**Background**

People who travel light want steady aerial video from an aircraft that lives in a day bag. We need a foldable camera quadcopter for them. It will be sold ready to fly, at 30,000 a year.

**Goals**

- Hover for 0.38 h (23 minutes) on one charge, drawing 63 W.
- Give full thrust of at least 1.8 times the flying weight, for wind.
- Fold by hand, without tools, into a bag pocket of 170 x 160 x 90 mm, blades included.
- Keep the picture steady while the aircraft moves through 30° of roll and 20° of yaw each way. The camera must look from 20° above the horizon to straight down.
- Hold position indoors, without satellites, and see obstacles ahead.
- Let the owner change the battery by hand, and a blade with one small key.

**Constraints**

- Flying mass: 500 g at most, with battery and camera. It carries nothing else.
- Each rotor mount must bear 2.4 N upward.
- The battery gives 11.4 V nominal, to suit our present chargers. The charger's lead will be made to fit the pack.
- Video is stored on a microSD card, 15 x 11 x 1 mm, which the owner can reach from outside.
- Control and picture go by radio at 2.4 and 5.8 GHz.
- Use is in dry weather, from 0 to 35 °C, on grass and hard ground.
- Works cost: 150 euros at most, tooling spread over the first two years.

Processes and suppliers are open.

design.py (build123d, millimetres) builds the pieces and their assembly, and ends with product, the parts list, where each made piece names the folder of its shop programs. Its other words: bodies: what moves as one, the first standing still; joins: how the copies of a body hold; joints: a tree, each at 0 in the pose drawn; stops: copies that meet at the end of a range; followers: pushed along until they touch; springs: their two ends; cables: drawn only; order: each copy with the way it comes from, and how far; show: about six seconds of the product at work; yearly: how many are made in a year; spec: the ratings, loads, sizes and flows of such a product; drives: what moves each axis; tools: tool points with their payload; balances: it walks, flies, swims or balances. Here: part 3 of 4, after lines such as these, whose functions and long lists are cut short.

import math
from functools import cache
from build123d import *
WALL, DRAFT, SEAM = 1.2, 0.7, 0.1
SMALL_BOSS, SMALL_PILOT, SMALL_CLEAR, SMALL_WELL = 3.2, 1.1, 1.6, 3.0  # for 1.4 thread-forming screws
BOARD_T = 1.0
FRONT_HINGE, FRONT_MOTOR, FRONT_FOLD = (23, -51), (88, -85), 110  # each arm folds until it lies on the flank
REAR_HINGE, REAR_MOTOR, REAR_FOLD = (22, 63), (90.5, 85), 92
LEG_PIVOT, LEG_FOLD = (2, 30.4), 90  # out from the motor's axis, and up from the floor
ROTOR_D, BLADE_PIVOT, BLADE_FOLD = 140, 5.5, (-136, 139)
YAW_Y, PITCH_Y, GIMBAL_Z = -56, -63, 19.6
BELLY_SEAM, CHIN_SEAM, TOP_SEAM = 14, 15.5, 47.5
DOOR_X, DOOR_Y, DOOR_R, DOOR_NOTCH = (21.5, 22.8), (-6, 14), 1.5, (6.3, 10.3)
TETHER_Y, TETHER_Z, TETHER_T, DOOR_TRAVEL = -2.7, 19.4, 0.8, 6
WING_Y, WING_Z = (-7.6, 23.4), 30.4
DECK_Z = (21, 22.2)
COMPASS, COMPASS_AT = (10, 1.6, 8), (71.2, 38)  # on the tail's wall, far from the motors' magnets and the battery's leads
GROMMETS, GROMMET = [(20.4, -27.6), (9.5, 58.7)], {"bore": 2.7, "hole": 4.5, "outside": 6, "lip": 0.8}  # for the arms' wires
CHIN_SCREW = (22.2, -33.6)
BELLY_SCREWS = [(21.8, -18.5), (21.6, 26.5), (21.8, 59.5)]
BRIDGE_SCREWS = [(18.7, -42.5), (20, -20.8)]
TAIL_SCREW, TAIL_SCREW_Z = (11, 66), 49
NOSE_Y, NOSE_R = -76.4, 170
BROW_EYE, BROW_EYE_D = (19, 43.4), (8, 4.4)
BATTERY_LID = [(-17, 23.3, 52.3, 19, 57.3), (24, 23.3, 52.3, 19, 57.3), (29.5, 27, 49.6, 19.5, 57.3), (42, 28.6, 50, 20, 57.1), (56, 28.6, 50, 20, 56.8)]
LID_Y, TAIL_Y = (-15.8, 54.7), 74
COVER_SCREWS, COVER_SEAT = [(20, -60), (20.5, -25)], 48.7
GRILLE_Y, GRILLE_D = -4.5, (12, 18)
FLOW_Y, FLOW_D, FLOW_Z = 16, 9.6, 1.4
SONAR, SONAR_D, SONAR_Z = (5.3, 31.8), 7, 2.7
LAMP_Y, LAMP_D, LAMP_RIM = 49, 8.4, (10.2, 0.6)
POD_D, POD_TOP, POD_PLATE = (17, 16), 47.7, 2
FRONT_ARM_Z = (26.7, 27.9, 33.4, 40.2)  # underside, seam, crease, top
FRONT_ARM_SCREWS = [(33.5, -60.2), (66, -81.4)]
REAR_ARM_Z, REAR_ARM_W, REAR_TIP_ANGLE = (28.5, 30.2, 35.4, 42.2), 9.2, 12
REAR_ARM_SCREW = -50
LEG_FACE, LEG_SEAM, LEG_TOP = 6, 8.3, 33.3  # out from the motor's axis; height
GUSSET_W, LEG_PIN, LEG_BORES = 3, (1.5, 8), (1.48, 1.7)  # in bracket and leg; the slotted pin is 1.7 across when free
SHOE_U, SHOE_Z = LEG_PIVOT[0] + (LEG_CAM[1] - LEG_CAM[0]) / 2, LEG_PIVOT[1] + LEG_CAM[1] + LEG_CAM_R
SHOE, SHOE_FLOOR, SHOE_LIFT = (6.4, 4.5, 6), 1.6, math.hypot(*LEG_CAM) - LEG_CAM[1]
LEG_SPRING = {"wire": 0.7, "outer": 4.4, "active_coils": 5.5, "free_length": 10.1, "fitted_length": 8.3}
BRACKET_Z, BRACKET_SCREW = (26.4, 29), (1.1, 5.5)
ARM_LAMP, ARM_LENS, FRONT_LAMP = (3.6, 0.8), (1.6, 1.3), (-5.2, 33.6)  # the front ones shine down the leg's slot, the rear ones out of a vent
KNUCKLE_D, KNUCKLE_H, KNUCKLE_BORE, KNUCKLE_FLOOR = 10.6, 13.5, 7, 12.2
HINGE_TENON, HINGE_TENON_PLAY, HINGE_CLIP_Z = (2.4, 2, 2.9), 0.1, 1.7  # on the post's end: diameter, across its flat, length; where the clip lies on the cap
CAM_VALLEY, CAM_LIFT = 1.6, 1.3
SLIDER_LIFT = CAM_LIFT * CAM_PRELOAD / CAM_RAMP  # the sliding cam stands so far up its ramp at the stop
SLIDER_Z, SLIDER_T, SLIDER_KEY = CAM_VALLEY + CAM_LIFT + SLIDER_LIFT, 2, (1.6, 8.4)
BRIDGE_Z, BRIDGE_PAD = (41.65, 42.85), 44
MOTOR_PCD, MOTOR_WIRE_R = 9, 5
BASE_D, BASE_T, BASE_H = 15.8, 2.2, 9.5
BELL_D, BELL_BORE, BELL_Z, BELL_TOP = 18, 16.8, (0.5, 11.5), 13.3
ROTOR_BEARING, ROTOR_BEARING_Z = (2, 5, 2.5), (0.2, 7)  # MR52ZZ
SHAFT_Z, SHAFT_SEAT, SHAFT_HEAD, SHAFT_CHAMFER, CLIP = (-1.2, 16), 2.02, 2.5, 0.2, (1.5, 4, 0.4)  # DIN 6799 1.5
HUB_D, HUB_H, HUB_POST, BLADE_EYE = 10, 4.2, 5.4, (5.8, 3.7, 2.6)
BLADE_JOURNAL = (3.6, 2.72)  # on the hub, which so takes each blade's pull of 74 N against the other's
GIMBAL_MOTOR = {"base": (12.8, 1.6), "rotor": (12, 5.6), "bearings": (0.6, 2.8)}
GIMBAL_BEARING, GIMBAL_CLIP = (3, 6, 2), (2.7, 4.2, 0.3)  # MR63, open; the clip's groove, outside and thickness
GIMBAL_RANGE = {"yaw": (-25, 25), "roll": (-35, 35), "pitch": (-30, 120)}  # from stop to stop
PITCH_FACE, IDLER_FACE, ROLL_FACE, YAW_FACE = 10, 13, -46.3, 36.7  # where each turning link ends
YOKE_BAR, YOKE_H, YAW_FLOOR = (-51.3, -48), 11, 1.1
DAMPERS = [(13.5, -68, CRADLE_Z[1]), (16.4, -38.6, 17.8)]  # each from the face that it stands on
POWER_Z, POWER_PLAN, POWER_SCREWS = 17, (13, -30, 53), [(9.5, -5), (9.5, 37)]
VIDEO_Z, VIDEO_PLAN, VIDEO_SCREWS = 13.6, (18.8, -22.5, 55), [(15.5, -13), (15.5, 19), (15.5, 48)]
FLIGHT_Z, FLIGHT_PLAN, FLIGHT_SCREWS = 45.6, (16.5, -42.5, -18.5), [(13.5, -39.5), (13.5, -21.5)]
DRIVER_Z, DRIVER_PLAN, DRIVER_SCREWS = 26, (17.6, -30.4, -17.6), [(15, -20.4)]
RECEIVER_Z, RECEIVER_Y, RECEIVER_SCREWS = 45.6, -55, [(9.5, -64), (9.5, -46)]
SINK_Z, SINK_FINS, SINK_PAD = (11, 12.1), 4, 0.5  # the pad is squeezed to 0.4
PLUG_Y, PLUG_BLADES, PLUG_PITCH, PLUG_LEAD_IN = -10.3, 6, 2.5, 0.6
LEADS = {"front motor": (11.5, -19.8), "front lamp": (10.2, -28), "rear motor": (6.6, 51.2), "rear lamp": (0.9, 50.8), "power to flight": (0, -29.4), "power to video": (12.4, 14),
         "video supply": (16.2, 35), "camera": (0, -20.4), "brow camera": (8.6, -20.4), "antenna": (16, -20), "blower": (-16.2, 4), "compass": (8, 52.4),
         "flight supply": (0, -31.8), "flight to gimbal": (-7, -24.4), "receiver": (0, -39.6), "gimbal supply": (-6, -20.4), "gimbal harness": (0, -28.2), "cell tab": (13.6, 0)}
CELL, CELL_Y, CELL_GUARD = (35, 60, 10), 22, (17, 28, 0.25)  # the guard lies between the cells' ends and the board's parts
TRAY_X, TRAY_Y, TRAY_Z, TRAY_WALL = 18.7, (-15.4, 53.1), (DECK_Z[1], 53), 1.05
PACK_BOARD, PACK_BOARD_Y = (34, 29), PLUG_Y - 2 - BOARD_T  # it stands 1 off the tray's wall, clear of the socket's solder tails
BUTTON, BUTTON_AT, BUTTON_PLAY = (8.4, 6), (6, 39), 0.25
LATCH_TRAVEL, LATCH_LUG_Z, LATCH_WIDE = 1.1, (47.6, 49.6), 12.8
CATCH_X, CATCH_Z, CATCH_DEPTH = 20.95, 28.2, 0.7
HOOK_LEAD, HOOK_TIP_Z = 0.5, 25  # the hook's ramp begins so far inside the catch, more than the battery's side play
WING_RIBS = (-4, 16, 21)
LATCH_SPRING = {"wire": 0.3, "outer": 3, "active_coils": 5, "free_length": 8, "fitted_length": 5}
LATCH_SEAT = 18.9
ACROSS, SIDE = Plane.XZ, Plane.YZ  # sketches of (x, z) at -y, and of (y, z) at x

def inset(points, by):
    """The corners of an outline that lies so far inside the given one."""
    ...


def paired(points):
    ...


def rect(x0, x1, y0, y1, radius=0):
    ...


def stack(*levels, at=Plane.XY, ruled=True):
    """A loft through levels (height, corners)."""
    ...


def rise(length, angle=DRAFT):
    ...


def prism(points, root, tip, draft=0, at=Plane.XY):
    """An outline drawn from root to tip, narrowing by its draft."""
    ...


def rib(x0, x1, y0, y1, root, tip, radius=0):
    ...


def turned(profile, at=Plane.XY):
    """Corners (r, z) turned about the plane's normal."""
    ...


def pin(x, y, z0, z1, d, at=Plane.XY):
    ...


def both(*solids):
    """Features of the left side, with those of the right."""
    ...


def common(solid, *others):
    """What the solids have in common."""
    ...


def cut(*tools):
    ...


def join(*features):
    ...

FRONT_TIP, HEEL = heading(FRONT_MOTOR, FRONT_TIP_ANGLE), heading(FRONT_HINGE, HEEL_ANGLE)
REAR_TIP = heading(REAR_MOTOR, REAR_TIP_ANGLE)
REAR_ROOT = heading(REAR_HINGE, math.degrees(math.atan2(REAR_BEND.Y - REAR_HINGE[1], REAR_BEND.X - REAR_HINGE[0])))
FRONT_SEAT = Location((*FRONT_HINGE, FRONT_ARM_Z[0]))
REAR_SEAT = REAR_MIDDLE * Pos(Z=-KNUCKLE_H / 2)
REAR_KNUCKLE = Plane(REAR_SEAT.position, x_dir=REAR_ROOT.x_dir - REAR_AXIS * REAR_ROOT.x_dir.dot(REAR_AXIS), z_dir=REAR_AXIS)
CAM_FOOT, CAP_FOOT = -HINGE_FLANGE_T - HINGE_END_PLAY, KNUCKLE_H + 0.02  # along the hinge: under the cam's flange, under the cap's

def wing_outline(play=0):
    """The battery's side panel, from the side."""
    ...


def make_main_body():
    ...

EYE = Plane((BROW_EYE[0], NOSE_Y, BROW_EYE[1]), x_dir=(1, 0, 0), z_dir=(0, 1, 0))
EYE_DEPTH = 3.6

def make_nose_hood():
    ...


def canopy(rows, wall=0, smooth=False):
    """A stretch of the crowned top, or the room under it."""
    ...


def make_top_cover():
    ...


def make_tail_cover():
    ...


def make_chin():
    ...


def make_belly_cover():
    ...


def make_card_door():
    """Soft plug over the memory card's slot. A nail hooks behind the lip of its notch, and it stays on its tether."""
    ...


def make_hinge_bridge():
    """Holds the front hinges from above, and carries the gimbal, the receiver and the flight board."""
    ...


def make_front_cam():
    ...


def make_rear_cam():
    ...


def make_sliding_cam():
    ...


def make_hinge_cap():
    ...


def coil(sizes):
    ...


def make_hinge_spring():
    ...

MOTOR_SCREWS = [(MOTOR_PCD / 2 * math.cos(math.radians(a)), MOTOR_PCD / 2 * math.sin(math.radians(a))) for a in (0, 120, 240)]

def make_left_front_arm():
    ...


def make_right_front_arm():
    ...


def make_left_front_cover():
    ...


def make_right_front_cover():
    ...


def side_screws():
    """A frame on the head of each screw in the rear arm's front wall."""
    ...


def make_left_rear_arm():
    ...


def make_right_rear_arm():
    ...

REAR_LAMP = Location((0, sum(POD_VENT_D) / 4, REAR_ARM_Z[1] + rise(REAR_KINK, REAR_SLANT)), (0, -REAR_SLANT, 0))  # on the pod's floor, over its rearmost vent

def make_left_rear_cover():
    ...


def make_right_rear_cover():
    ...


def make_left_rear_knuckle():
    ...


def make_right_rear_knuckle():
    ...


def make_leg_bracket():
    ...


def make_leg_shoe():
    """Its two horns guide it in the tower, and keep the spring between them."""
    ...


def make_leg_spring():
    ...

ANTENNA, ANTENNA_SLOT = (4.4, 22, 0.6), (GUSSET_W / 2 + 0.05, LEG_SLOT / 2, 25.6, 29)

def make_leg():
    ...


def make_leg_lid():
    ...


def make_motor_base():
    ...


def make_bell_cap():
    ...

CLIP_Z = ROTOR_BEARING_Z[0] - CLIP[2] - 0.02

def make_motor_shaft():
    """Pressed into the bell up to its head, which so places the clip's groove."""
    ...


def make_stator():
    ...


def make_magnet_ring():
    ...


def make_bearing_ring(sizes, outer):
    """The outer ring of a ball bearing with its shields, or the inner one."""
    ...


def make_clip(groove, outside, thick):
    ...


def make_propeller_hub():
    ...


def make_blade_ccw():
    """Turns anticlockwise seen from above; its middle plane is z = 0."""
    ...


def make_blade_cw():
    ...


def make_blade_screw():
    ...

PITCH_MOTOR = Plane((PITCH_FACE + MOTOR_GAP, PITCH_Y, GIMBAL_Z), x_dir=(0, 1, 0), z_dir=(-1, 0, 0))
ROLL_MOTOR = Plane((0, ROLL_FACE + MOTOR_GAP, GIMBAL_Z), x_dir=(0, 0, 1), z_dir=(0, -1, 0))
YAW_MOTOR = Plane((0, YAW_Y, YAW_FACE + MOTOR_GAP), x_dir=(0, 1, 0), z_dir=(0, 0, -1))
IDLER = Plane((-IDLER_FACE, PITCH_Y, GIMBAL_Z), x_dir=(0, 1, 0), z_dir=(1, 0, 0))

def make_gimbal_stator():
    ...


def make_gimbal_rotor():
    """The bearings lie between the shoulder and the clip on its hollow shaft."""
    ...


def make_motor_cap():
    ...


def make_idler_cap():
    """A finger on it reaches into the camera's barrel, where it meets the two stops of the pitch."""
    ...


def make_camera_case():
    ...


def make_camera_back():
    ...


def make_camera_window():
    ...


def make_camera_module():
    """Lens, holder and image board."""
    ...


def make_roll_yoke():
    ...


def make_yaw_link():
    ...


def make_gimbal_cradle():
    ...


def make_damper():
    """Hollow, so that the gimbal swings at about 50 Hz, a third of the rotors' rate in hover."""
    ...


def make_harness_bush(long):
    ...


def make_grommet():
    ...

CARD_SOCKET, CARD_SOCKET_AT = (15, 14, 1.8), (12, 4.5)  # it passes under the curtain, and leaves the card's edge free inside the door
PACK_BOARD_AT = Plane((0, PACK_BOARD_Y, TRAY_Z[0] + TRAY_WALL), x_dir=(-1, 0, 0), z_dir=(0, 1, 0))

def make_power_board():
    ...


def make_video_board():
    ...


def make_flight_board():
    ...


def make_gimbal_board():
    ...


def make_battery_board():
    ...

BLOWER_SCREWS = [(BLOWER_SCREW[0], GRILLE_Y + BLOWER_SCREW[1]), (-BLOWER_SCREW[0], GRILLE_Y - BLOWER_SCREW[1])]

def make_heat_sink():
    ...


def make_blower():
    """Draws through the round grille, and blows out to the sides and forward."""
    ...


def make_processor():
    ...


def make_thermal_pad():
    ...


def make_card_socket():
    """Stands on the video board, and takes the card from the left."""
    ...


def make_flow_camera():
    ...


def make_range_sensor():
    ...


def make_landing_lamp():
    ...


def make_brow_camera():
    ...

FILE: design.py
@cache
def make_arm_lamp():
    """Its board lies on z = 0, and its lens points down."""
    (board, thick), (lens, long) = ARM_LAMP, ARM_LENS
    with BuildPart() as lamp:
        add(turned([(0, thick), (board / 2, thick), (board / 2, 0), (lens / 2, 0), (lens / 2, -long, 0.6), (0, -long)]))
    return lamp.part


@cache
def make_antenna():
    wide, long, thick = ANTENNA
    with BuildPart() as antenna:
        add(prism(rect(-wide / 2, wide / 2, 3, 3 + long, 0.5), LEG_FACE + WALL, LEG_FACE + WALL + thick, at=SIDE))
    return antenna.part


def make_receiver():
    """Satellite receiver on its board, with the ceramic patch above."""
    with BuildPart() as receiver:
        add(prism(rect(-11.5, 11.5, -11, 11, 1.5), 0, BOARD_T))
        add(prism(rect(-7.5, 7.5, -7.5, 7.5, 1), BOARD_T, BOARD_T + 4))
        cut(*[pin(x, y - RECEIVER_Y, -1, 2, SMALL_CLEAR) for x, y in paired(RECEIVER_SCREWS)])
    return receiver.part


def make_compass():
    (wide, thick, high), (face, foot) = COMPASS, COMPASS_AT
    with BuildPart() as compass:
        join(prism(rect(-wide / 2, wide / 2, foot, foot + high, 0.5), -face, 0.8 - face, at=ACROSS), prism(rect(-1.5, 1.5, foot + 2, foot + 5), 0.8 - face, thick - face, at=ACROSS))
    return compass.part


PLUG_XS = [(k - (PLUG_BLADES - 1) / 2) * PLUG_PITCH for k in range(PLUG_BLADES)]
PLUG_TOP = 28


def make_battery_plug():
    with BuildPart() as plug:
        add(prism(rect(-8.4, 8.4, -2, 2, 0.4), 0, 4))
        join(*[prism([(-1.1, 4), (1.1, 4), (1.1, PLUG_TOP - POWER_Z - BOARD_T, 0.8), (-1.1, PLUG_TOP - POWER_Z - BOARD_T, 0.8)], x - 0.3, x + 0.3, at=SIDE) for x in PLUG_XS])
    return plug.part


def make_battery_socket():
    with BuildPart() as socket:
        add(prism(rect(-8.4, 8.4, -2, 2, 0.4), 0, 6))
        slots = [rect(x - 0.3, x + 0.3, -1.2, 1.2) for x in PLUG_XS]
        cut(*[stack((0, inset(slot, -PLUG_LEAD_IN)), (2 * PLUG_LEAD_IN, slot), (5.3, slot)) for slot in slots])
    return socket.part


# ======== Battery
def tray_plan():
    return rect(-TRAY_X, TRAY_X, *TRAY_Y, 1.5)


def spring_cup():
    """Open above, so that the latch's spring drops into it as the tray goes into the lid."""
    (y, z), radius = BUTTON_AT, LATCH_SPRING["outer"] / 2 + 0.15
    return prism(rect(y - radius - 1, y + radius + 1, z - radius - 1, z + 1.5, 0.8), TRAY_X - 0.3, 19.7, at=SIDE), prism(rect(y - radius, y + radius, z - radius, z + 6, radius - 0.1), LATCH_SEAT, 21, at=SIDE)


LATCH_BACK = (19.95, 19.7 + LATCH_TRAVEL)  # behind the hook, and behind the button


def latch_lugs():
    """Along y, the two stretches where a latch's lugs slide."""
    return [sorted((BUTTON_AT[0] + way * (BUTTON[0] / 2 + 0.65), BUTTON_AT[0] + way * LATCH_WIDE / 2)) for way in (1, -1)]


@cache
def make_battery_tray():
    (low, high), (cup, seat), (under, top), stop = TRAY_Z, spring_cup(), LATCH_LUG_Z, LATCH_BACK[1] - LATCH_TRAVEL
    ledge = [(TRAY_X - 0.1, under - 1.7), (WING_X[0] - 0.15, under - 1.5), (WING_X[0] - 0.15, under - 0.1), (stop, under - 0.1), (stop, top - 0.1), (TRAY_X - 0.1, top - 0.1)]
    with BuildPart() as tray:
        add(prism(tray_plan(), low, high, -0.55))
        join(*both(cup, *[prism(ledge, -a, -b, at=ACROSS) for a, b in latch_lugs()]))
        cut(prism(inset(tray_plan(), TRAY_WALL), low + TRAY_WALL, high + 1, -0.55), prism(rect(-7.6, 7.6, PLUG_Y - 1.6, PLUG_Y + 1.6, 0.5), low, low + 2), *both(seat))
        # Two ribs hold the board off the wall, and two posts the cells off the socket
        join(*both(rib(9, 10.2, TRAY_Y[0] + 0.3, PACK_BOARD_Y, low + TRAY_WALL, low + 16), rib(8.9, 10.5, PLUG_Y - 0.2, CELL_Y - CELL[1] / 2 - 0.05, low + TRAY_WALL, low + 6)))
    return tray.part


def lid_solid(wall=0):
    return common(canopy(BATTERY_LID, wall), prism(rect(-40, 40, LID_Y[0] + wall * 0.9, LID_Y[1] - wall * 1.25), TOP_SEAM - bool(wall), 60, 0.6))


def button_outline(play=0):
    (wide, high), (y, z) = BUTTON, BUTTON_AT
    return inset(rect(y - wide / 2, y + wide / 2, z - high / 2, z + high / 2, 0.8), -play)

def tray_room():
    """Where the tray's top goes into the lid, whose front wall it becomes."""
    return prism(inset(rect(-TRAY_X, TRAY_X, TRAY_Y[0] - 4, TRAY_Y[1], 1.5), -rise(TRAY_Z[1] - TRAY_Z[0], 0.55) - 0.05), TRAY_Z[1], TOP_SEAM - 1, -0.6)


WING_X = (22.1, 23.3)
SWITCH_AT = (0, PLUG_Y)


@cache
def make_battery_lid():
    top = inset(tray_plan(), -rise(TRAY_Z[1] - TRAY_Z[0], 0.55))
    with BuildPart() as lid:
        add(lid_solid())
        cut(lid_solid(WALL))
        wing = prism([(WING_X[0], TOP_SEAM + 0.2), (WING_X[1] - 0.02, TOP_SEAM + 0.2), (WING_X[1] + 0.16, WING_Z), (WING_X[0] + 0.18, WING_Z)], 12, -30, at=ACROSS)
        join(*both(common(wing, prism(wing_outline(), 20, 30, at=SIDE))))
        # Ribs back the side panels, and short ones keep the latches' lugs on their ledges
        within = lid_solid(WALL / 2).fuse(prism(rect(-30, 30, -10, 30), WING_Z, TOP_SEAM))
        ribs = [stack((WING_Z + 0.6, rect(TRAY_X + 0.7, WING_X[0] + 0.5, y - 0.42, y + 0.42)), (58, rect(TRAY_X + 0.4, WING_X[0] + 0.5, y - 0.68, y + 0.68))) for y in WING_RIBS]
        keeps = [rib(TRAY_X + 1.2, WING_X[0] + 0.5, a, b, 58, LATCH_LUG_Z[1] + 0.15) for a, b in latch_lugs()]
        join(*both(*[common(feature, within) for feature in ribs + keeps]))
        # The tray is welded to this rim
        join(common(prism(top, TRAY_Z[1], 58, -1).cut(prism(inset(top, TRAY_WALL), TRAY_Z[1], 58, 1)), lid_solid(WALL / 2)))
        cut(tray_room(), *both(prism(button_outline(BUTTON_PLAY), 21, 25, at=SIDE)), pin(*SWITCH_AT, 54, 60, 4.3))
    return lid.part


@cache
def make_battery_latch():
    """Its lugs slide on the tray's ledges, straight over the hook, and meet their stops as the button meets its own."""
    (y, z), (lower, upper), (under, top), face, tip = BUTTON_AT, LATCH_BACK, LATCH_LUG_Z, WING_X[0], CATCH_X + CATCH_DEPTH
    with BuildPart() as latch:
        add(prism([(lower, HOOK_TIP_Z), (CATCH_X - HOOK_LEAD, HOOK_TIP_Z), (tip, CATCH_Z - 0.8), (tip, CATCH_Z - 0.25), (CATCH_X - 0.1, CATCH_Z - 0.15), (CATCH_X - 0.1, WING_Z + 0.4), (face + 0.15, WING_Z + 2.4),
                   (face, under), (upper, under), (upper, z - 3.4), (lower, z - 5)], -y - BUTTON[0] / 2 - 0.4, -y + BUTTON[0] / 2 + 0.4, at=ACROSS))
        add(prism(rect(y - LATCH_WIDE / 2, y + LATCH_WIDE / 2, under, top, 0.2), upper, face - 0.05, at=SIDE))
        add(stack((face, button_outline()), (23.7, button_outline(-0.03)), (25, button_outline(-0.6)), at=SIDE))
        cut(pin(y, z, upper, LATCH_SEAT + LATCH_SPRING["fitted_length"], LATCH_SPRING["outer"] + 0.3, SIDE))
    return latch.part


@cache
def make_latch_spring():
    return coil(LATCH_SPRING)


@cache
def make_cell():
    wide, long, thick = CELL
    with BuildPart() as cell:
        add(prism(rect(-wide / 2, wide / 2, 0, thick, 1.5), -long / 2, long / 2, at=ACROSS))
    return cell.part


def make_cell_guard():
    wide, high, thick = CELL_GUARD
    with BuildPart() as guard:
        Box(wide, thick, high, align=(Align.CENTER, Align.MAX, Align.MIN))
    return guard.part


def make_power_switch():
    with BuildPart() as switch:
        join(prism(rect(-3, 3, -2, 2), -3.5, 0), turned([(0, 0), (2, 0), (2, 5.8, 0.4), (0, 5.8)]))
    return switch.part


# ======== Standard parts
def cross_recess(top, size):
    return [Rot(Z=a) * stack((top + 0.1, rect(-size / 2, size / 2, -size / 9, size / 9)), (top - size * 0.42, rect(-size / 7, size / 7, -size / 12, size / 12))) for a in (0, 90)]


@cache
def make_tapping_screw(d, length):
    with BuildPart() as screw:
        add(turned([(0, -length), (0.09 * d, -length), (d / 2, 0.8 * d - length), (d / 2, 0), (0.95 * d, 0), (0.95 * d, 0.48 * d), (0.65 * d, 0.83 * d), (0, 0.83 * d)]))
        cut(*cross_recess(0.83 * d, d))
    return screw.part


@cache
def make_pan_screw(d, length):
    with BuildPart() as screw:
        add(turned([(0, -length), (0.38 * d, -length), (d / 2, 0.12 * d - length), (d / 2, 0), (d, 0), (d, 0.36 * d), (0.6 * d, 0.8 * d), (0, 0.8 * d)]))
        cut(*cross_recess(0.8 * d, d))
    return screw.part


@cache
def make_countersunk_screw(d=1.4, length=4.5):
    with BuildPart() as screw:
        add(turned([(0, -length), (0.3, -length), (d / 2, 0.6 - length), (d / 2, -0.6), (1.3, 0), (0, 0)]))
        cut(*cross_recess(0, d))
    return screw.part


@cache
def make_spring_pin():
    d, length = LEG_PIN
    with BuildPart() as tube:
        add(turned([(0.3 * d, 0), (0.4 * d, 0), (d / 2, 0.3), (d / 2, length - 0.3), (0.4 * d, length), (0.3 * d, length)]))
        cut(prism(rect(0, d, -0.1, 0.1), 0, length))
    return tube.part


# ======== Places. Arms count 1 left front, 2 right front, 3 left rear, 4 right rear
def opposite(frame):
    """A frame of the left side, on the right."""
    flip = lambda v: (-v.X, v.Y, v.Z)
    return Plane(flip(frame.origin), x_dir=flip(frame.x_dir), z_dir=flip(frame.z_dir))


def sides(*frames):
    return [f.location for frame in frames for f in (Plane(frame) if isinstance(frame, Location) else frame,) for f in (f, opposite(f))]


def from_above(points, z):
    return [Pos(x, y, z) for x, y in paired(points)]


def from_below(points, z):
    return [Location((x, y, z), (180, 0, 0)) for x, y in paired(points)]


ARMS = ["left front", "right front", "left rear", "right rear"]
SPIN = [-1, 1, 1, -1]  # anticlockwise from above counts as 1
PARKED = [35, 0, 0, 0]  # each propeller's angle to its arm
SEATS = sides(FRONT_SEAT, REAR_SEAT)
SLIDERS = sides(FRONT_SEAT * Location((0, 0, SLIDER_Z), (0, 0, -FRONT_FOLD / 2)), REAR_SEAT * Location((0, 0, SLIDER_Z), (0, 0, REAR_FOLD / 2)))
TIPS = sides(FRONT_TIP, REAR_TIP)
MOTORS = [tip * Pos(Z=POD_TOP) for tip in TIPS]
ROTORS = [motor * Rot(Z=angle) for motor, angle in zip(MOTORS, PARKED)]
PIVOTS = [rotor * Rot(Z=a) * Pos(BLADE_PIVOT, 0, BELL_TOP + HUB_H) for rotor in ROTORS for a in (0, 180)]
GIMBAL_MOTORS = [YAW_MOTOR.location, ROLL_MOTOR.location, PITCH_MOTOR.location]
GIMBAL_BEARINGS = [*[motor * Pos(Z=z) for motor in GIMBAL_MOTORS for z in GIMBAL_MOTOR["bearings"]], IDLER.location * Pos(Z=IDLER_FACE - PITCH_FACE)]
SIDE_SCREWS = sides(*side_screws()["root"], *side_screws()["tip"])
REAR_COVER_SCREW = tuple(REAR_TIP.from_local_coords((REAR_ARM_SCREW, -0.8, 0)))[:2]
LATCH_SPRINGS = sides(Plane((LATCH_SEAT, *BUTTON_AT), x_dir=(0, 1, 0), z_dir=(1, 0, 0)))
LATCHES = [Location(), Pos(Y=BUTTON_AT[0]) * Rot(Z=180) * Pos(Y=-BUTTON_AT[0])]
HERE = Location()

if __name__ == "__main__":
    assembly = Compound(children=[
        HERE * make_main_body(),  # Main body-1
        HERE * make_nose_hood(),  # Nose hood-1
        HERE * make_top_cover(),  # Top cover-1
        HERE * make_tail_cover(),  # Tail cover-1
        HERE * make_chin(),  # Chin-1
        HERE * make_belly_cover(),  # Belly cover-1
        HERE * make_card_door(),  # Card door-1
        HERE * make_hinge_bridge(),  # Hinge bridge-1
        HERE * make_left_front_arm(),  # Left front arm-1
        HERE * make_right_front_arm(),  # Right front arm-1
        HERE * make_left_rear_arm(),  # Left rear arm-1
        HERE * make_right_rear_arm(),  # Right rear arm-1
        HERE * make_left_front_cover(),  # Left front cover-1
        HERE * make_right_front_cover(),  # Right front cover-1
        HERE * make_left_rear_cover(),  # Left rear cover-1
        HERE * make_right_rear_cover(),  # Right rear cover-1
        REAR_KNUCKLE.location * make_left_rear_knuckle(),  # Left rear knuckle-1
        opposite(REAR_KNUCKLE).location * Rot(Z=180) * make_right_rear_knuckle(),  # Right rear knuckle-1
        *[seat * make_front_cam() for seat in SEATS[:2]],  # Front cam
        *[seat * make_rear_cam() for seat in SEATS[2:]],  # Rear cam
        *[place * make_sliding_cam() for place in SLIDERS],  # Sliding cam
        *[seat * Pos(Z=SLIDER_Z + SLIDER_T) * make_hinge_spring() for seat in SEATS],  # Hinge spring
        *[seat * Pos(Z=CAP_FOOT) * make_hinge_cap() for seat in SEATS],  # Hinge cap
        *[seat * Pos(Z=CAP_FOOT + HINGE_CLIP_Z) * make_clip(*CLIP) for seat in SEATS],  # Hinge clip
        *[tip * make_leg_bracket() for tip in TIPS[:2]],  # Leg bracket
        *[tip * make_leg() for tip in TIPS[:2]],  # Leg
        *[tip * make_leg_lid() for tip in TIPS[:2]],  # Leg lid
        *[tip * make_antenna() for tip in TIPS[:2]],  # Antenna
        *[tip * Location((LEG_PIVOT[0], LEG_PIN[1] / 2, LEG_PIVOT[1]), (90, 0, 0)) * make_spring_pin() for tip in TIPS[:2]],  # Leg pin
        *[tip * Pos(SHOE_U, 0, SHOE_Z) * make_leg_shoe() for tip in TIPS[:2]],  # Leg shoe
        *[tip * Pos(SHOE_U, 0, SHOE_Z + SHOE_FLOOR) * make_leg_spring() for tip in TIPS[:2]],  # Leg spring
        *[place * make_grommet() for place in from_above(GROMMETS, DECK_Z[0])],  # Grommet
        *[place * make_arm_lamp() for place in sides(FRONT_TIP.location * Pos(FRONT_LAMP[0], 0, FRONT_LAMP[1]), REAR_TIP.location * REAR_LAMP)],  # Arm lamp
        *[motor * make_motor_base() for motor in MOTORS],  # Motor base
        *[motor * make_stator() for motor in MOTORS],  # Stator
        *[motor * Pos(Z=z) * make_bearing_ring(ROTOR_BEARING, True) for motor in MOTORS for z in ROTOR_BEARING_Z],  # Rotor bearing outer
        *[motor * Pos(Z=z) * make_bearing_ring(ROTOR_BEARING, False) for motor in MOTORS for z in ROTOR_BEARING_Z],  # Rotor bearing inner
        *[rotor * make_magnet_ring() for rotor in ROTORS],  # Magnet ring
        *[rotor * make_bell_cap() for rotor in ROTORS],  # Bell cap
        *[rotor * make_motor_shaft() for rotor in ROTORS],  # Motor shaft
        *[rotor * Pos(Z=CLIP_Z) * make_clip(*CLIP) for rotor in ROTORS],  # Shaft clip
        *[rotor * Pos(Z=BELL_TOP) * make_propeller_hub() for rotor in ROTORS],  # Propeller hub
        *[pivot * Pos(Z=BLADE_JOURNAL[1] / 2) * make_blade_cw() for k, pivot in enumerate(PIVOTS) if SPIN[k // 2] < 0],  # Blade CW
        *[pivot * Pos(Z=BLADE_JOURNAL[1] / 2) * make_blade_ccw() for k, pivot in enumerate(PIVOTS) if SPIN[k // 2] > 0],  # Blade CCW
        *[pivot * Pos(Z=BLADE_JOURNAL[1]) * make_blade_screw() for pivot in PIVOTS],  # Blade screw
        HERE * make_gimbal_cradle(),  # Gimbal cradle-1
        *[Pos(*at) * make_damper() for at in paired(DAMPERS)],  # Damper
        HERE * make_yaw_link(),  # Yaw link-1
        HERE * make_roll_yoke(),  # Roll yoke-1
        *[motor * make_gimbal_stator() for motor in GIMBAL_MOTORS],  # Gimbal stator
        *[motor * make_gimbal_rotor() for motor in GIMBAL_MOTORS],  # Gimbal rotor
        *[motor * Pos(Z=GIMBAL_MOTOR["bearings"][0] - GIMBAL_CLIP[2] - 0.01) * make_clip(*GIMBAL_CLIP) for motor in GIMBAL_MOTORS],  # Gimbal clip
        *[place * make_bearing_ring(GIMBAL_BEARING, True) for place in GIMBAL_BEARINGS],  # Gimbal bearing outer
        *[place * make_bearing_ring(GIMBAL_BEARING, False) for place in GIMBAL_BEARINGS],  # Gimbal bearing inner
        YAW_MOTOR.location * Pos(Z=GIMBAL_MOTOR["rotor"][1] + YAW_FLOOR + 0.16) * make_harness_bush(1),  # Yaw bush-1
        ROLL_MOTOR.location * Pos(Z=ROLL_MOTOR.origin.Y - YOKE_BAR[0]) * make_harness_bush(2.8),  # Roll bush-1
        *[motor * make_motor_cap() for motor in GIMBAL_MOTORS[1:]],  # Motor cap
        IDLER.location * make_idler_cap(),  # Idler cap-1
        HERE * make_camera_case(),  # Camera case-1
        HERE * make_camera_back(),  # Camera back-1
        HERE * make_camera_window(),  # Camera window-1
        HERE * make_camera_module(),  # Camera module-1
        *[eye * Pos(Z=EYE_DEPTH) * make_brow_camera() for eye in sides(EYE)],  # Brow camera
        Pos(Z=POWER_Z) * make_power_board(),  # Power board-1
        Pos(0, PLUG_Y, POWER_Z + BOARD_T) * make_battery_plug(),  # Battery plug-1
        Pos(Z=VIDEO_Z) * make_video_board(),  # Video board-1
        Pos(0, GRILLE_Y, VIDEO_Z) * make_processor(),  # Video processor-1
        Pos(0, FLOW_Y, VIDEO_Z) * make_flow_camera(),  # Flow camera-1
        *[place * make_range_sensor() for place in from_above([SONAR], VIDEO_Z)],  # Range sensor
        Pos(0, LAMP_Y, VIDEO_Z) * make_landing_lamp(),  # Landing lamp-1
        Pos(*CARD_SOCKET_AT, VIDEO_Z + BOARD_T) * make_card_socket(),  # Card socket-1
        Pos(0, GRILLE_Y, SINK_Z[1]) * make_thermal_pad(),  # Thermal pad-1
        HERE * make_heat_sink(),  # Heat sink-1
        Pos(0, GRILLE_Y, SINK_Z[0]) * make_blower(),  # Blower-1
        Pos(Z=FLIGHT_Z) * make_flight_board(),  # Flight board-1
        Pos(Z=DRIVER_Z) * make_gimbal_board(),  # Gimbal board-1
        Pos(0, RECEIVER_Y, RECEIVER_Z) * make_receiver(),  # Receiver-1
        HERE * make_compass(),  # Compass-1
        HERE * make_battery_tray(),  # Battery tray-1
        HERE * make_battery_lid(),  # Battery lid-1
        *[place * make_battery_latch() for place in LATCHES],  # Battery latch
        *[place * make_latch_spring() for place in LATCH_SPRINGS],  # Latch spring
        *[Pos(0, CELL_Y, TRAY_Z[0] + TRAY_WALL + k * CELL[2]) * make_cell() for k in range(3)],  # Cell
        Pos(0, CELL_Y - CELL[1] / 2, TRAY_Z[0] + TRAY_WALL) * make_cell_guard(),  # Cell guard-1
        PACK_BOARD_AT.location * make_battery_board(),  # Battery board-1
        Pos(0, PLUG_Y, TRAY_Z[0] + TRAY_WALL) * make_battery_socket(),  # Battery socket-1
        Pos(*SWITCH_AT, TRAY_Z[0] + TRAY_WALL + PACK_BOARD[1]) * make_power_switch(),  # Power switch-1
        *[motor * Location((x, y, -POD_PLATE), (180, 0, 0)) * make_pan_screw(2, 4) for motor in MOTORS for x, y in MOTOR_SCREWS],  # Motor screw
        *[Location((x, y, SINK_Z[0] - 1), (180, 0, 0)) * make_pan_screw(1.6, 3) for x, y in BLOWER_SCREWS],  # Blower screw
        *[place * make_countersunk_screw() for place in SIDE_SCREWS],  # Side screw
        *[place * make_tapping_screw(1.4, 5) for place in from_above(FRONT_ARM_SCREWS, FRONT_ARM_Z[3] - 1.4) + from_above([REAR_COVER_SCREW], REAR_ARM_Z[3] - 1.4)],  # Arm screw
        *[tip * Location((BRACKET_SCREW[0], way * BRACKET_SCREW[1], BRACKET_Z[1] - WALL), (180, 0, 0)) * make_tapping_screw(1.4, 5) for tip in TIPS[:2] for way in (1, -1)],  # Bracket screw
        *[place * make_tapping_screw(1.4, 4.5) for place in from_above(RECEIVER_SCREWS, RECEIVER_Z + BOARD_T)],  # Receiver screw
        *[place * make_tapping_screw(1.7, 6) for place in from_above(BRIDGE_SCREWS, BRIDGE_PAD)],  # Bridge screw
        *[place * make_tapping_screw(1.7, 6) for place in from_above(COVER_SCREWS, COVER_SEAT)],  # Top screw
        *[place * make_tapping_screw(1.7, 5) for place in from_above([TAIL_SCREW], TAIL_SCREW_Z)],  # Tail screw
        *[place * make_tapping_screw(1.7, 5) for place in from_below([CHIN_SCREW], CHIN_SEAM - WALL) + from_below(BELLY_SCREWS, BELLY_SEAM - WALL)],  # Belly screw
        *[place * make_tapping_screw(1.7, 4.5) for place in from_below(POWER_SCREWS, POWER_Z) + from_above(DRIVER_SCREWS, DRIVER_Z + BOARD_T) + from_above(FLIGHT_SCREWS, FLIGHT_Z + BOARD_T)],  # Board screw
        *[place * make_tapping_screw(1.7, 6) for place in from_below(VIDEO_SCREWS[:2], SINK_Z[1] - 0.1) + from_below(VIDEO_SCREWS[2:], VIDEO_Z)],  # Video screw
    ])


# ======== The product
UP, DOWN, FORWARD, BACK, LEFT, RIGHT = [0, 0, 1], [0, 0, -1], [0, -1, 0], [0, 1, 0], [1, 0, 0], [-1, 0, 0]
GREY, BLACK, GUNMETAL = "#3f4347 plastic", "#18191b plastic", "#2a2a2b paint"


def spot(place, x=0, y=0, z=0):
    return [round(v, 3) for v in (place * Pos(x, y, z)).position]


def way(place, x=0, y=0, z=0):
    return [round(v, 5) for v in (place * Pos(x, y, z)).position - place.position]


def copies(name, *numbers):
    return [f"{name}-{n}" for n in numbers]


def made(name, material, finish, **more):
    return {name: {"folder": name.lower().replace(" ", "_"), "material": material, "finish": finish, **more}}


def bought(name, what, material, finish, grams, **more):
    return {name: {"bought": what, "material": material, "finish": finish, "grams": grams, **more}}


def put(names, direction=None, travel=30):
    return {"put": [names] if isinstance(names, str) else names, **({"from": direction, "travel": travel} if direction else {})}


def bearing(kind, n):
    return [f"{kind} bearing outer-{n}", f"{kind} bearing inner-{n}"]


def blade(k):
    """The copy on the k-th pivot."""
    return f"Blade {'CW' if SPIN[k // 2] < 0 else 'CCW'}-{sum(SPIN[j // 2] == SPIN[k // 2] for j in range(k + 1))}"


def cable(d, finish, *stretches):
    """Stretches are (body, points); each point's direction lies between its neighbours'."""
    stops = [(body, Vector(*p)) for body, points in stretches for p in points]
    steps = [(b - a).normalized() for (_, a), (_, b) in zip(stops, stops[1:])]
    return {"d": d, "finish": finish, "through": [[body, [round(v, 2) for v in p], [round(v, 3) for v in (a + b).normalized()]] for (body, p), a, b in zip(stops, steps[:1] + steps, steps + steps[-1:])]}


def stowed(k, turns=0):
    """A propeller with its blades side by side: the front ones along their arm, the rear ones beyond it."""
    fold = 90 if k < 2 else -90
    return {f"{ARMS[k]} rotor": 360 * turns + 90 - SPIN[k] * PARKED[k], f"{ARMS[k]} blade 1": fold, f"{ARMS[k]} blade 2": -fold}


bodies, joins, joints, stops, followers, springs, drives, order, cables = {"frame": []}, [], [], [], [], [], [], [], []

for k, arm in enumerate(ARMS):
    n, front, hand = k + 1, k < 2, -1 if k % 2 else 1
    shell, cover, seat, tip = f"{arm.capitalize()} arm-1", f"{arm.capitalize()} cover-1", SEATS[k], TIPS[k]
    axis, fold, cam = way(seat, z=1), FRONT_FOLD if front else REAR_FOLD, f"Front cam-{n}" if front else f"Rear cam-{n - 2}"
    motor_screws, bearings, pivots = copies("Motor screw", *range(3 * k + 1, 3 * k + 4)), (2 * k + 1, 2 * k + 2), (2 * k, 2 * k + 1)
    arm_screws = copies("Arm screw", n, n + 2) if front else copies("Arm screw", n + 2)
    knuckle, side = f"{arm.capitalize()} knuckle-1", copies("Side screw", *range(n - 2, 9, 2))
    own = [f"Leg bracket-{n}", f"Leg pin-{n}", f"Leg spring-{n}", *copies("Bracket screw", *bearings)] if front else [knuckle, *side]
    bodies[f"{arm} arm"] = [shell, cover, *own, *arm_screws, *motor_screws, f"Hinge spring-{n}", f"Arm lamp-{n}", f"Motor base-{n}", f"Stator-{n}", *copies("Rotor bearing outer", *bearings)]
    bodies[f"{arm} cam"] = [f"Sliding cam-{n}"]
    bodies[f"{arm} rotor"] = [f"{piece}-{n}" for piece in ("Bell cap", "Magnet ring", "Motor shaft", "Shaft clip", "Propeller hub")] + copies("Rotor bearing inner", *bearings) + copies("Blade screw", *bearings)
    joins.append([f"Hinge clip-{n}", cam, "snap"])
    # The magnets' sleeve is pressed on the bell's spigot with high-strength retaining compound
    joins += [[f"Stator-{n}", f"Motor base-{n}", "glue"], [f"Magnet ring-{n}", f"Bell cap-{n}", "press"],
              [f"Motor shaft-{n}", f"Bell cap-{n}", "press"], [f"Shaft clip-{n}", f"Motor shaft-{n}", "snap"], [f"Arm lamp-{n}", f"Leg bracket-{n}" if front else cover, "glue"],
              *[[f"Rotor bearing outer-{b}", f"Motor base-{n}", "press"] for b in bearings], *[[f"Rotor bearing inner-{b}", f"Motor shaft-{n}", "press"] for b in bearings]]
    joins += [[f"Blade screw-{b}", f"Bell cap-{n}", "glue"] for b in bearings] + [[screw, f"Motor base-{n}", "glue"] for screw in motor_screws]  # a dry locking patch on the blade screws, thread locker on the motor's
    joints += [{"name": f"{arm} fold", "type": "hinge", "on": "frame", "moves": f"{arm} arm", "at": spot(seat), "axis": way(seat, z=hand if front else -hand), "range": [0, fold],
                "holds_by": [f"Sliding cam-{n}", cam], "after": stowed(k), **({} if front else {"lifted": True})},
               {"name": f"{arm} cam", "type": "slide", "on": f"{arm} arm", "moves": f"{arm} cam", "at": spot(seat), "axis": axis, "range": [-SLIDER_LIFT, CAM_LIFT - SLIDER_LIFT + 0.2]},
               {"name": f"{arm} rotor", "type": "hinge", "on": f"{arm} arm", "moves": f"{arm} rotor", "at": spot(MOTORS[k]), "axis": [0, 0, SPIN[k]]}]
    stops += [{"joint": f"{arm} fold", "at": 0, "between": [shell, "Main body-1"]}, {"joint": f"{arm} fold", "at": fold, "between": [shell if front else cover, "Main body-1"]}]
    followers.append({"joint": f"{arm} cam", "between": [f"Sliding cam-{n}", cam], "toward": -1})
    springs.append({"copy": f"Hinge spring-{n}", "from": [f"{arm} arm", spot(seat, z=KNUCKLE_FLOOR)], "to": [f"{arm} cam", spot(seat, z=SLIDER_Z + SLIDER_T)]})
    # 1,500 rpm a volt gives 6.4 mN m an ampere. A rotor lifts 1.07 N at 9,100 rpm and 1.9 A, and 2.2 N at 13,000 rpm and 3.7 A; 4.1 A at peak.
    # The winding's 0.65 ohm lose 2.3 W in hover, and 5.1 W at the rated 2.8 A, which lift 1.6 N. Each bell is balanced with putty in its cap
    drives.append({"joint": f"{arm} rotor", "by": [f"Stator-{n}", f"Magnet ring-{n}"], "rated": 0.0175, "peak": 0.026, "speed": 78000, "brake": False})
    for j, p in enumerate(pivots, 1):
        bodies[f"{arm} blade {j}"] = [blade(p)]
        joints.append({"name": f"{arm} blade {j}", "type": "hinge", "on": f"{arm} rotor", "moves": f"{arm} blade {j}", "at": spot(PIVOTS[p]), "axis": [0, 0, SPIN[k]], "range": list(BLADE_FOLD)})

    order += [{"group": f"bell {n}", "steps": [put(f"Bell cap-{n}"), put(f"Motor shaft-{n}", UP), put(f"Magnet ring-{n}", DOWN)]},
              {"group": f"motor {n}", "steps": [put(f"Motor base-{n}"), put(bearing("Rotor", bearings[0]), DOWN), put(bearing("Rotor", bearings[1]), UP), put(f"Stator-{n}", UP), put(f"@bell {n}", UP), put(f"Shaft clip-{n}", way(ROTORS[k], x=-1))]}]
    steps = [put(shell), put(f"@motor {n}", UP), put(motor_screws, DOWN)]
    if front:
        bodies.update({f"{arm} leg": [f"Leg-{n}", f"Leg lid-{n}", f"Antenna-{n}"], f"{arm} shoe": [f"Leg shoe-{n}"]})
        joins += [[f"Leg lid-{n}", f"Leg-{n}", "weld"], [f"Antenna-{n}", f"Leg-{n}", "glue"], [f"Leg pin-{n}", f"Leg bracket-{n}", "press"]]
        joints.append({"name": f"{arm} leg", "type": "hinge", "on": f"{arm} arm", "moves": f"{arm} leg", "at": spot(tip, LEG_PIVOT[0], 0, LEG_PIVOT[1]), "axis": way(tip, y=1), "range": [0, LEG_FOLD],
                       "holds_by": [f"Leg shoe-{n}", f"Leg-{n}"], "lifted": True})
        joints.append({"name": f"{arm} shoe", "type": "slide", "on": f"{arm} arm", "moves": f"{arm} shoe", "at": spot(tip, SHOE_U, 0, SHOE_Z), "axis": UP, "range": [-0.1, round(SHOE_LIFT + 0.2, 1)]})
        followers.append({"joint": f"{arm} shoe", "between": [f"Leg shoe-{n}", f"Leg-{n}"], "toward": -1})
        springs.append({"copy": f"Leg spring-{n}", "from": [f"{arm} arm", spot(tip, SHOE_U, 0, SHOE_Z + SHOE_FLOOR + LEG_SPRING["fitted_length"])], "to": [f"{arm} shoe", spot(tip, SHOE_U, 0, SHOE_Z + SHOE_FLOOR)]})
        stops += [{"joint": f"{arm} leg", "at": 0, "between": [f"Leg-{n}", shell]}, {"joint": f"{arm} leg", "at": LEG_FOLD, "between": [f"Leg-{n}", f"Leg bracket-{n}"]}]
        order += [{"group": f"leg {n}", "steps": [put(f"Leg-{n}"), put(f"Antenna-{n}", way(tip, x=1)), put(f"Leg lid-{n}", way(tip, x=1))]},
                  {"group": f"bracket {n}", "steps": [put(f"Leg bracket-{n}"), put(f"Arm lamp-{n}", UP), put(f"Leg spring-{n}", DOWN), put(f"Leg shoe-{n}", DOWN), put(f"@leg {n}", DOWN), put(f"Leg pin-{n}", way(tip, y=1))]}]
        steps += [put(cover, DOWN), put(arm_screws, UP), put(f"@bracket {n}", DOWN), put(copies("Bracket screw", *bearings), DOWN)]
    else:
        joins.append([knuckle, shell, "glue"])
        order.append({"group": f"cover {n}", "steps": [put(cover), put(f"Arm lamp-{n}", UP)]})
        steps += [put(knuckle, way(sides(REAR_ROOT)[k % 2], x=-1)), put(side[:2], way(SIDE_SCREWS[k % 2], z=1)), put(f"@cover {n}", DOWN), put(side[2:], way(SIDE_SCREWS[4 + k % 2], z=1)), put(arm_screws, UP)]
    # The cams' ramps, the keyways and the post get PTFE grease that suits nylon, as they go in
    below = way(seat, z=-1)
    order.append({"group": f"arm {n}", "steps": [*steps, put(f"Hinge spring-{n}", below), put(f"Sliding cam-{n}", below), put(cam, below), put(f"Hinge cap-{n}", axis), put(f"Hinge clip-{n}", way(seat, x=-1))]})

# The gimbal: each stator sits in the link before its axis, each rotor in the link after it.
# On waking, each axis finds its zero on a stop; the controller then keeps 2 degrees off the stops
GIMBAL = [("yaw", "frame", "Gimbal cradle-1", "Yaw link-1", UP), ("roll", "yaw", "Yaw link-1", "Roll yoke-1", BACK), ("pitch", "roll", "Roll yoke-1", "Camera case-1", LEFT)]
bodies.update({"yaw": ["Motor cap-1", "Yaw bush-1"], "roll": ["Motor cap-2", "Roll bush-1", "Idler cap-1", "Gimbal bearing inner-7"], "pitch": ["Camera back-1", "Camera window-1", "Camera module-1", "Gimbal bearing outer-7"]})
for n, (name, on, holder, link, axis) in enumerate(GIMBAL, 1):
    bearings, back = (2 * n - 1, 2 * n), [-v for v in axis]
    bodies[on] += [f"Gimbal stator-{n}", *copies("Gimbal bearing outer", *bearings)]
    bodies[name] += [link, f"Gimbal rotor-{n}", f"Gimbal clip-{n}", *copies("Gimbal bearing inner", *bearings)]
    joins += [[f"Gimbal stator-{n}", holder, "glue"], [f"Gimbal rotor-{n}", link, "glue"], [f"Gimbal clip-{n}", f"Gimbal rotor-{n}", "snap"],
              *[[f"Gimbal bearing outer-{b}", f"Gimbal stator-{n}", "press"] for b in bearings], *[[f"Gimbal bearing inner-{b}", f"Gimbal rotor-{n}", "press"] for b in bearings]]
    joints.append({"name": name, "type": "hinge", "on": on, "moves": name, "at": spot(GIMBAL_MOTORS[n - 1]), "axis": axis, "range": list(GIMBAL_RANGE[name])})
    stops += [{"joint": name, "at": end, "between": [link, "Idler cap-1" if name == "pitch" else holder]} for end in GIMBAL_RANGE[name]]
    drives.append({"joint": name, "by": [f"Gimbal stator-{n}", f"Gimbal rotor-{n}"], "rated": 0.003, "peak": 0.006, "speed": 600, "brake": False})
    order.append({"group": f"{name} motor", "steps": [put(f"Gimbal stator-{n}"), put(bearing("Gimbal", bearings[0]), axis), put(bearing("Gimbal", bearings[1]), back), put(f"Gimbal rotor-{n}", back), put(f"Gimbal clip-{n}", axis)]})
joins += [["Motor cap-1", "Yaw link-1", "glue"], ["Motor cap-2", "Roll yoke-1", "glue"], ["Idler cap-1", "Roll yoke-1", "glue"], ["Gimbal bearing inner-7", "Idler cap-1", "glue"], ["Gimbal bearing outer-7", "Camera case-1", "glue"],
          ["Yaw bush-1", "Yaw link-1", "glue"], ["Roll bush-1", "Roll yoke-1", "glue"], *[[grommet, "Main body-1", "snap"] for grommet in copies("Grommet", 1, 2, 3, 4)],
          *[[piece, "Camera case-1", "glue"] for piece in ("Camera back-1", "Camera window-1", "Camera module-1")],
          *[[f"Damper-{n}", holder, "snap"] for n in range(1, 5) for holder in ("Gimbal cradle-1", "Hinge bridge-1" if n < 3 else "Main body-1")]]

# Two soft barbs keep the card door in until a fingernail pulls it out, as far as its tether's head; the tether then bends aside
bodies["card door"] = ["Card door-1"]
joints.append({"name": "card door", "type": "slide", "on": "frame", "moves": "card door", "at": [DOOR_X[1], sum(DOOR_Y) / 2, BELLY_SEAM], "axis": LEFT, "range": [0, DOOR_TRAVEL], "holds_by": ["Card door-1", "Main body-1"]})
stops += [{"joint": "card door", "at": end, "between": ["Card door-1", "Main body-1"]} for end in (0, DOOR_TRAVEL)]

# The battery lifts out when both buttons are pressed
bodies["battery"] = ["Battery tray-1", "Battery lid-1", "Battery board-1", "Battery socket-1", "Power switch-1", "Cell guard-1", *copies("Cell", 1, 2, 3), *copies("Latch spring", 1, 2)]
joints.append({"name": "battery", "type": "slide", "on": "frame", "moves": "battery", "at": [0, CELL_Y, TRAY_Z[0]], "axis": UP, "range": [0, 30], "comes_out": True, "holds_by": ["Battery latch-1", "Main body-1"], "after": {"left latch": LATCH_TRAVEL, "right latch": LATCH_TRAVEL}})
stops.append({"joint": "battery", "at": 0, "between": ["Battery tray-1", "Main body-1"]})
for n, (name, place) in enumerate(zip(("left latch", "right latch"), LATCH_SPRINGS), 1):
    bodies[name] = [f"Battery latch-{n}"]
    joints.append({"name": name, "type": "slide", "on": "battery", "moves": name, "at": spot(place), "axis": way(place, z=-1), "range": [0, LATCH_TRAVEL]})
    stops += [{"joint": name, "at": 0, "between": [f"Battery latch-{n}", "Battery lid-1"]}, {"joint": name, "at": LATCH_TRAVEL, "between": [f"Battery latch-{n}", "Battery tray-1"]}]
    springs.append({"copy": f"Latch spring-{n}", "from": ["battery", spot(place)], "to": [name, spot(place, z=LATCH_SPRING["fitted_length"])]})

joins += [["Battery tray-1", "Battery lid-1", "weld"], ["Cell-1", "Battery tray-1", "glue"], ["Cell-2", "Cell-1", "glue"], ["Cell-3", "Cell-2", "glue"], ["Cell guard-1", "Cell-2", "glue"], ["Battery board-1", "Battery tray-1", "glue"],
          ["Battery socket-1", "Battery board-1", "solder"], ["Power switch-1", "Battery board-1", "solder"], ["Battery plug-1", "Power board-1", "solder"],
          ["Compass-1", "Main body-1", "glue"], ["Thermal pad-1", "Heat sink-1", "glue"], *[[screw, "Heat sink-1", "glue"] for screw in copies("Blower screw", 1, 2)],
          *[[piece, "Video board-1", "solder"] for piece in ("Video processor-1", "Flow camera-1", "Range sensor-1", "Range sensor-2", "Landing lamp-1", "Card socket-1")], *[[piece, "Nose hood-1", "glue"] for piece in copies("Brow camera", 1, 2)]]

order += [
    {"group": "power", "steps": [put("Power board-1"), put("Battery plug-1", UP)]},
    {"group": "video", "steps": [put("Video board-1"), put(["Video processor-1", "Flow camera-1", "Range sensor-1", "Range sensor-2", "Landing lamp-1"], DOWN), put("Card socket-1", UP)]},
    {"group": "cooler", "steps": [put("Heat sink-1"), put("Blower-1", DOWN), put(copies("Blower screw", 1, 2), DOWN), put("Thermal pad-1", UP)]},
    {"group": "camera", "steps": [put("Camera case-1"), put("Camera module-1", BACK), put("Camera back-1", BACK), put("Camera window-1", FORWARD), put(bearing("Gimbal", 7), RIGHT)]},
    {"group": "yoke", "steps": [put("Roll yoke-1"), put("Roll bush-1", FORWARD), put("@camera", FORWARD), put("Idler cap-1", RIGHT), put("@pitch motor", LEFT), put("Motor cap-2", LEFT)]},
    {"group": "link", "steps": [put("Yaw link-1"), put("Yaw bush-1", DOWN, 5), put("@yoke", FORWARD, 40), put("@roll motor", BACK), put("Motor cap-1", BACK)]},
    {"group": "gimbal", "steps": [put("Gimbal cradle-1"), put("@link", DOWN, 40), put("@yaw motor", UP), put(copies("Damper", 1, 2, 3, 4), UP)]},
    {"group": "hood", "steps": [put("Nose hood-1"), put(copies("Brow camera", 1, 2), BACK, 40)]},
    {"group": "pack board", "steps": [put("Battery board-1"), put(["Battery socket-1", "Power switch-1"], BACK)]},
    {"group": "cells", "steps": [put("Cell-1"), put("Cell-2", UP), put("Cell-3", UP), put("Cell guard-1", FORWARD)]},
    # The six tabs are soldered to the board from its open sides; board and cells then go into the tray together
    {"group": "core", "steps": [put("@cells"), put("@pack board", FORWARD)]},
    {"group": "pack", "steps": [put("Battery tray-1"), put("@core", UP, 40)]},
    {"group": "battery", "steps": [put("Battery lid-1"), put("Battery latch-1", RIGHT, 15), put("Battery latch-2", LEFT, 15), put("Latch spring-1", RIGHT, 15), put("Latch spring-2", LEFT, 15), put("@pack", DOWN, 40)]},
    {"group": "aircraft", "steps": [
        put("Main body-1"), put(copies("Grommet", 1, 2, 3, 4), UP), put("Compass-1", UP), *[put(f"@arm {n}", UP, 60) for n in (1, 2, 3, 4)], put("Tail cover-1", UP), put(copies("Tail screw", 1, 2), UP),
        put("Gimbal board-1", UP, 40), put(copies("Board screw", 5, 6), UP), put("Hinge bridge-1", UP), put(copies("Bridge screw", 1, 2, 3, 4), UP),
        put("@power", DOWN), put(copies("Board screw", 1, 2, 3, 4), DOWN), put("@video", DOWN), put("@cooler", DOWN), put(copies("Video screw", *range(1, 7)), DOWN),
        put("@gimbal", DOWN, 50), put("@hood", FORWARD, 50), put("Flight board-1", UP), put(copies("Board screw", 7, 8, 9, 10), UP), put("Receiver-1", UP), put(copies("Receiver screw", 1, 2, 3, 4), UP),
        put("Top cover-1", UP), put(copies("Top screw", 1, 2, 3, 4), UP), put("Chin-1", DOWN), put("Belly cover-1", DOWN), put(copies("Belly screw", *range(1, 9)), DOWN),
        put(copies("Propeller hub", 1, 2, 3, 4), UP), put([blade(k) for k in range(8)], UP), put(copies("Blade screw", *range(1, 9)), UP),
    ]},
    # The two ramps press the latches in as aircraft and battery go together
    put("@battery"), {**put("@aircraft", DOWN, 45), "aside": {"Battery latch-1": [-LATCH_TRAVEL, 0, 0], "Battery latch-2": [LATCH_TRAVEL, 0, 0]}}, put("Card door-1", LEFT),
]

# Rails
#   VBAT 11.4 V: three cells in series, through the battery board's 25 A fuse and its two switches in the plus lead, and the blade plug to the power board; 5.5 A in hover, 17 A at peak
#   +5V, 2 A: the power board's step-down converter, to the flight, gimbal and video boards and the four arm lamps; 1.75 A in all
#   +3V3: a regulator or converter on each of those three boards; +1V1, 1.5 A: the video board's converter, for its processor
# Drivers and inputs
#   Rotor motors, 4.1 A at peak: a sensorless controller and three 12 A half bridges each on the power board, by three sleeved wires through the arm, soldered from below
#   Gimbal motors, 0.6 A at peak, and their Hall sensors: three 1.3 A drivers on the gimbal board, by seven fine wires each; the camera's inertial sensor: that board, by two more
#   Camera and brow cameras: the video processor, by ten micro-coaxial wires each; antennas: the video board's radio, by coaxial leads from the legs; blower: the video board
#   Receiver: the flight board; compass: the flight board's bus, through the video and power boards; flow camera, range sensors, landing lamp and card socket: soldered to the video board
#   The battery's button has the protection switch the pack off, which stops every drive
# The gimbal's 26 wires, 0.2 across at most, fill a quarter of its 2 mm shafts. They are threaded bare, and get their two plugs afterwards
def lead(name, z, x=0, y=0):
    return LEADS[name][0] + x, LEADS[name][1] + y, z


def local(frame, *points):
    return [tuple(frame.from_local_coords(p)) for p in points]


POWER_TOP, DRIVER_TOP, FLIGHT_TOP = (z + BOARD_T for z in (POWER_Z, DRIVER_Z, FLIGHT_Z))
front_lane = lambda z: [(x, y, z) for x, y in ((66, -84.9), (59, -82.6), (45, -72.8), (27, -60.5))]
round_knuckle = lambda z: [(21.3, -57.2, z), (16.6, -53.4, z), (15.2, -47, z), (15.3, -41, z)]
rear_lane = lambda z: local(REAR_TIP, (-20, 2.1, z), (-50, 2.1, z)) + local(REAR_ROOT, (14, 2, z), (9, 2.5, z))
# Each arm's wires make a loop, which pays out the 12 that the fold takes, and are then glued into a grommet, which relieves their solder joints
front_loop = lambda x, z: [(17.6, -36.4, z + 1.6), (x, -31.4, z + 5.6), (x, -26 + (z - 33.4) / 2, z + 3.8), (x, -25.2 + (z - 33.4) / 2, 30)]
rear_loop = lambda y, z: [(17, 69.4, z), (15.4, 64, z + 1.6), (12.2, y + 0.6, z + 5), (7.4, y, z + 2.8), (7.2, y, 30)]
through = lambda n, x, y: [(GROMMETS[n][0] + x, GROMMETS[n][1] + y, z) for z in (DECK_Z[1] + 1.8, sum(DECK_Z) / 2, DECK_Z[0] - 1.1)]
# From behind the bulkhead, through the deck and round the video board's front edge to a plug beneath it
to_video = lambda x, name: [(x, -31.8, 30), (x, -31.8, 19.4), ((x + LEADS[name][0]) / 2, -29.6, 16.3), (LEADS[name][0], -25.4, 15.6), lead(name, VIDEO_Z - 0.4, y=-3.2), lead(name, VIDEO_Z - 0.7, y=-1.2)]
for hand, (front, rear) in ((1, ARMS[::2]), (-1, ARMS[1::2])):
    side = lambda body, points: (body, [(hand * x, y, z) for x, y, z in points])
    motor_exit = [(-MOTOR_WIRE_R, 0, POD_TOP + BASE_T + 0.3), (-MOTOR_WIRE_R, 0, POD_TOP - 6)]
    beside = hand * sum(ANTENNA_SLOT[:2]) / 2  # the antenna's lead passes under the leg's hub; it is longest with the leg down, and bows into the pod as the leg folds
    cables += [
        cable(1.8, "black rubber", side(f"{front} arm", local(FRONT_TIP, *motor_exit, (-5.4, 0.1, 37.6), (-8, -0.1, 35.3), (-12.5, -2.4, 33.8)) + front_lane(33.4)),
              side("frame", round_knuckle(33.4) + front_loop(20.4, 33.4) + through(0, 0, 0.42) + [(19, -25.6, 17.2), (15.6, -22.6, 16), lead("front motor", POWER_Z - 0.95)])),
        cable(0.7, "red rubber", side(f"{front} arm", local(FRONT_TIP, (FRONT_LAMP[0] - 1, -1, FRONT_LAMP[1] + ARM_LAMP[1]), (-8.2, -2.2, 33.4), (-12, -2.6, 31.6)) + front_lane(31.4)),
              side("frame", round_knuckle(31.4) + front_loop(19.8, 31.4) + through(0, -0.45, -0.8) + [(18, -28.8, 17.2), (13.8, -28.4, 16.4), lead("front lamp", POWER_Z - 0.4)])),
        cable(0.64, "grey rubber", side(f"{front} leg", local(FRONT_TIP, (7.55, beside, 24.8), (7.1, beside, 26.7), (5.2, beside, 28))),
              side(f"{front} arm", local(FRONT_TIP, (-2.4, beside, 28.8), (-5.2, beside, 30.2), (-8.2, 0.4 * beside, 30.6), (-13.5, -2.4, 30)) + front_lane(30)),
              side("frame", round_knuckle(30) + front_loop(21, 30) + through(0, 0.4, -0.8) + [(20.6, -27.4, 16.8), (19, -24.6, 14.8), (17, -23.2, 13.1), lead("antenna", VIDEO_Z - 0.7, y=-1)])),
        cable(1.8, "black rubber", side(f"{rear} arm", local(REAR_TIP, *motor_exit, (-6.4, 1.2, 37.2), (-11, 2.1, 34.8)) + rear_lane(34.6)),
              side("frame", [(22.4, 70, 34.6), *rear_loop(58.4, 34.4), *through(1, 0.4, 0), (9.4, 57.4, 17.1), (8, 54.4, 16), lead("rear motor", POWER_Z - 0.95)])),
        cable(0.7, "red rubber", side(f"{rear} arm", local(REAR_TIP, (-1.4, 4.2, 35.3), (-5.6, 3, 34.6), (-11, 2.6, 32.8)) + rear_lane(32.4)),
              side("frame", [(22.2, 70.6, 32.4), *rear_loop(60, 32), *through(1, -0.9, 0), (6.8, 57.6, 17.6), (3, 54.4, 16.4), lead("rear lamp", POWER_Z - 0.4)])),
        cable(0.7, "black rubber", side("frame", [(BROW_EYE[0], NOSE_Y + EYE_DEPTH + 4.6, 43.8), (17.6, -65.6, 44.4), (14.6, -64, 45), (13.2, -59, 45.4), (13, -50, 45.5), (11.4, -43.2, 44.2), (8, -38, 43.2), (7, -33.4, 38), *to_video(7, "brow camera")])),
        *[cable(0.2, "aluminium", side("battery", [(LEADS["cell tab"][0], y, TRAY_Z[0] + TRAY_WALL + (k + 0.5) * CELL[2]) for y in (CELL_Y - CELL[1] / 2, PACK_BOARD_Y + BOARD_T)])) for k in range(3)],
    ]


def gimbal_harness(motor, v):
    """From the back of that motor, or from the camera, up to the top of the cradle and down behind the bulkhead; v sets it beside the others."""
    shaft = [(0, v, 8), (0, v, 0.6), (1.3, v, -0.7)]
    way_up = [("pitch", local(PITCH_MOTOR, (0, v, 9), shaft[0])), ("roll", local(PITCH_MOTOR, *shaft[1:])),
              ("roll", local(PITCH_MOTOR, (5, v, -0.7), (8, v, -0.85), (9.6 + v, -2.6, -1.8)) + [(14.8, -53 + v, 25.3), (12, -53 + v, 26), (9.2, -53 + v, 24.6), (5, -52.6, 21 + v), (1.3, -52.4, GIMBAL_Z + v)] + local(ROLL_MOTOR, (0, v, 8.6), (0, v, 7))),
              ("yaw", local(ROLL_MOTOR, *shaft[1:])),
              ("yaw", local(ROLL_MOTOR, (5, v, -0.7), (8, v, -0.85)) + [(1.6, -41, 29.6 + v), (4.2, -42.6, 31 + v), (4, -47, 32 + v), (2 + v, -52.6, 32.4), (v, -55.2, 32.4), (v, YAW_Y, 33.4), (v, YAW_Y, 34.8)]),
              ("frame", [(v, YAW_Y, 39.7), (v, YAW_Y + 1.3, 40.9)]), ("frame", [(v, -50, 41), (v, -39, 40.6), (v, -34.6, 39.6), (v, -33, 36)])]
    if motor is None:
        return way_up
    rest = way_up[2 + 2 * [PITCH_MOTOR, ROLL_MOTOR, YAW_MOTOR].index(motor):]
    return [(rest[0][0], local(motor, (3.4, v, 0))), *rest]


def supply_pair(apart, points):
    """The plus and return cores of a lead inside the body; its signal cores run with them."""
    return [cable(0.6, f"{colour} rubber", ("frame", [Vector(p) + Vector(apart) * k for p in points])) for k, colour in enumerate(("red", "black"))]
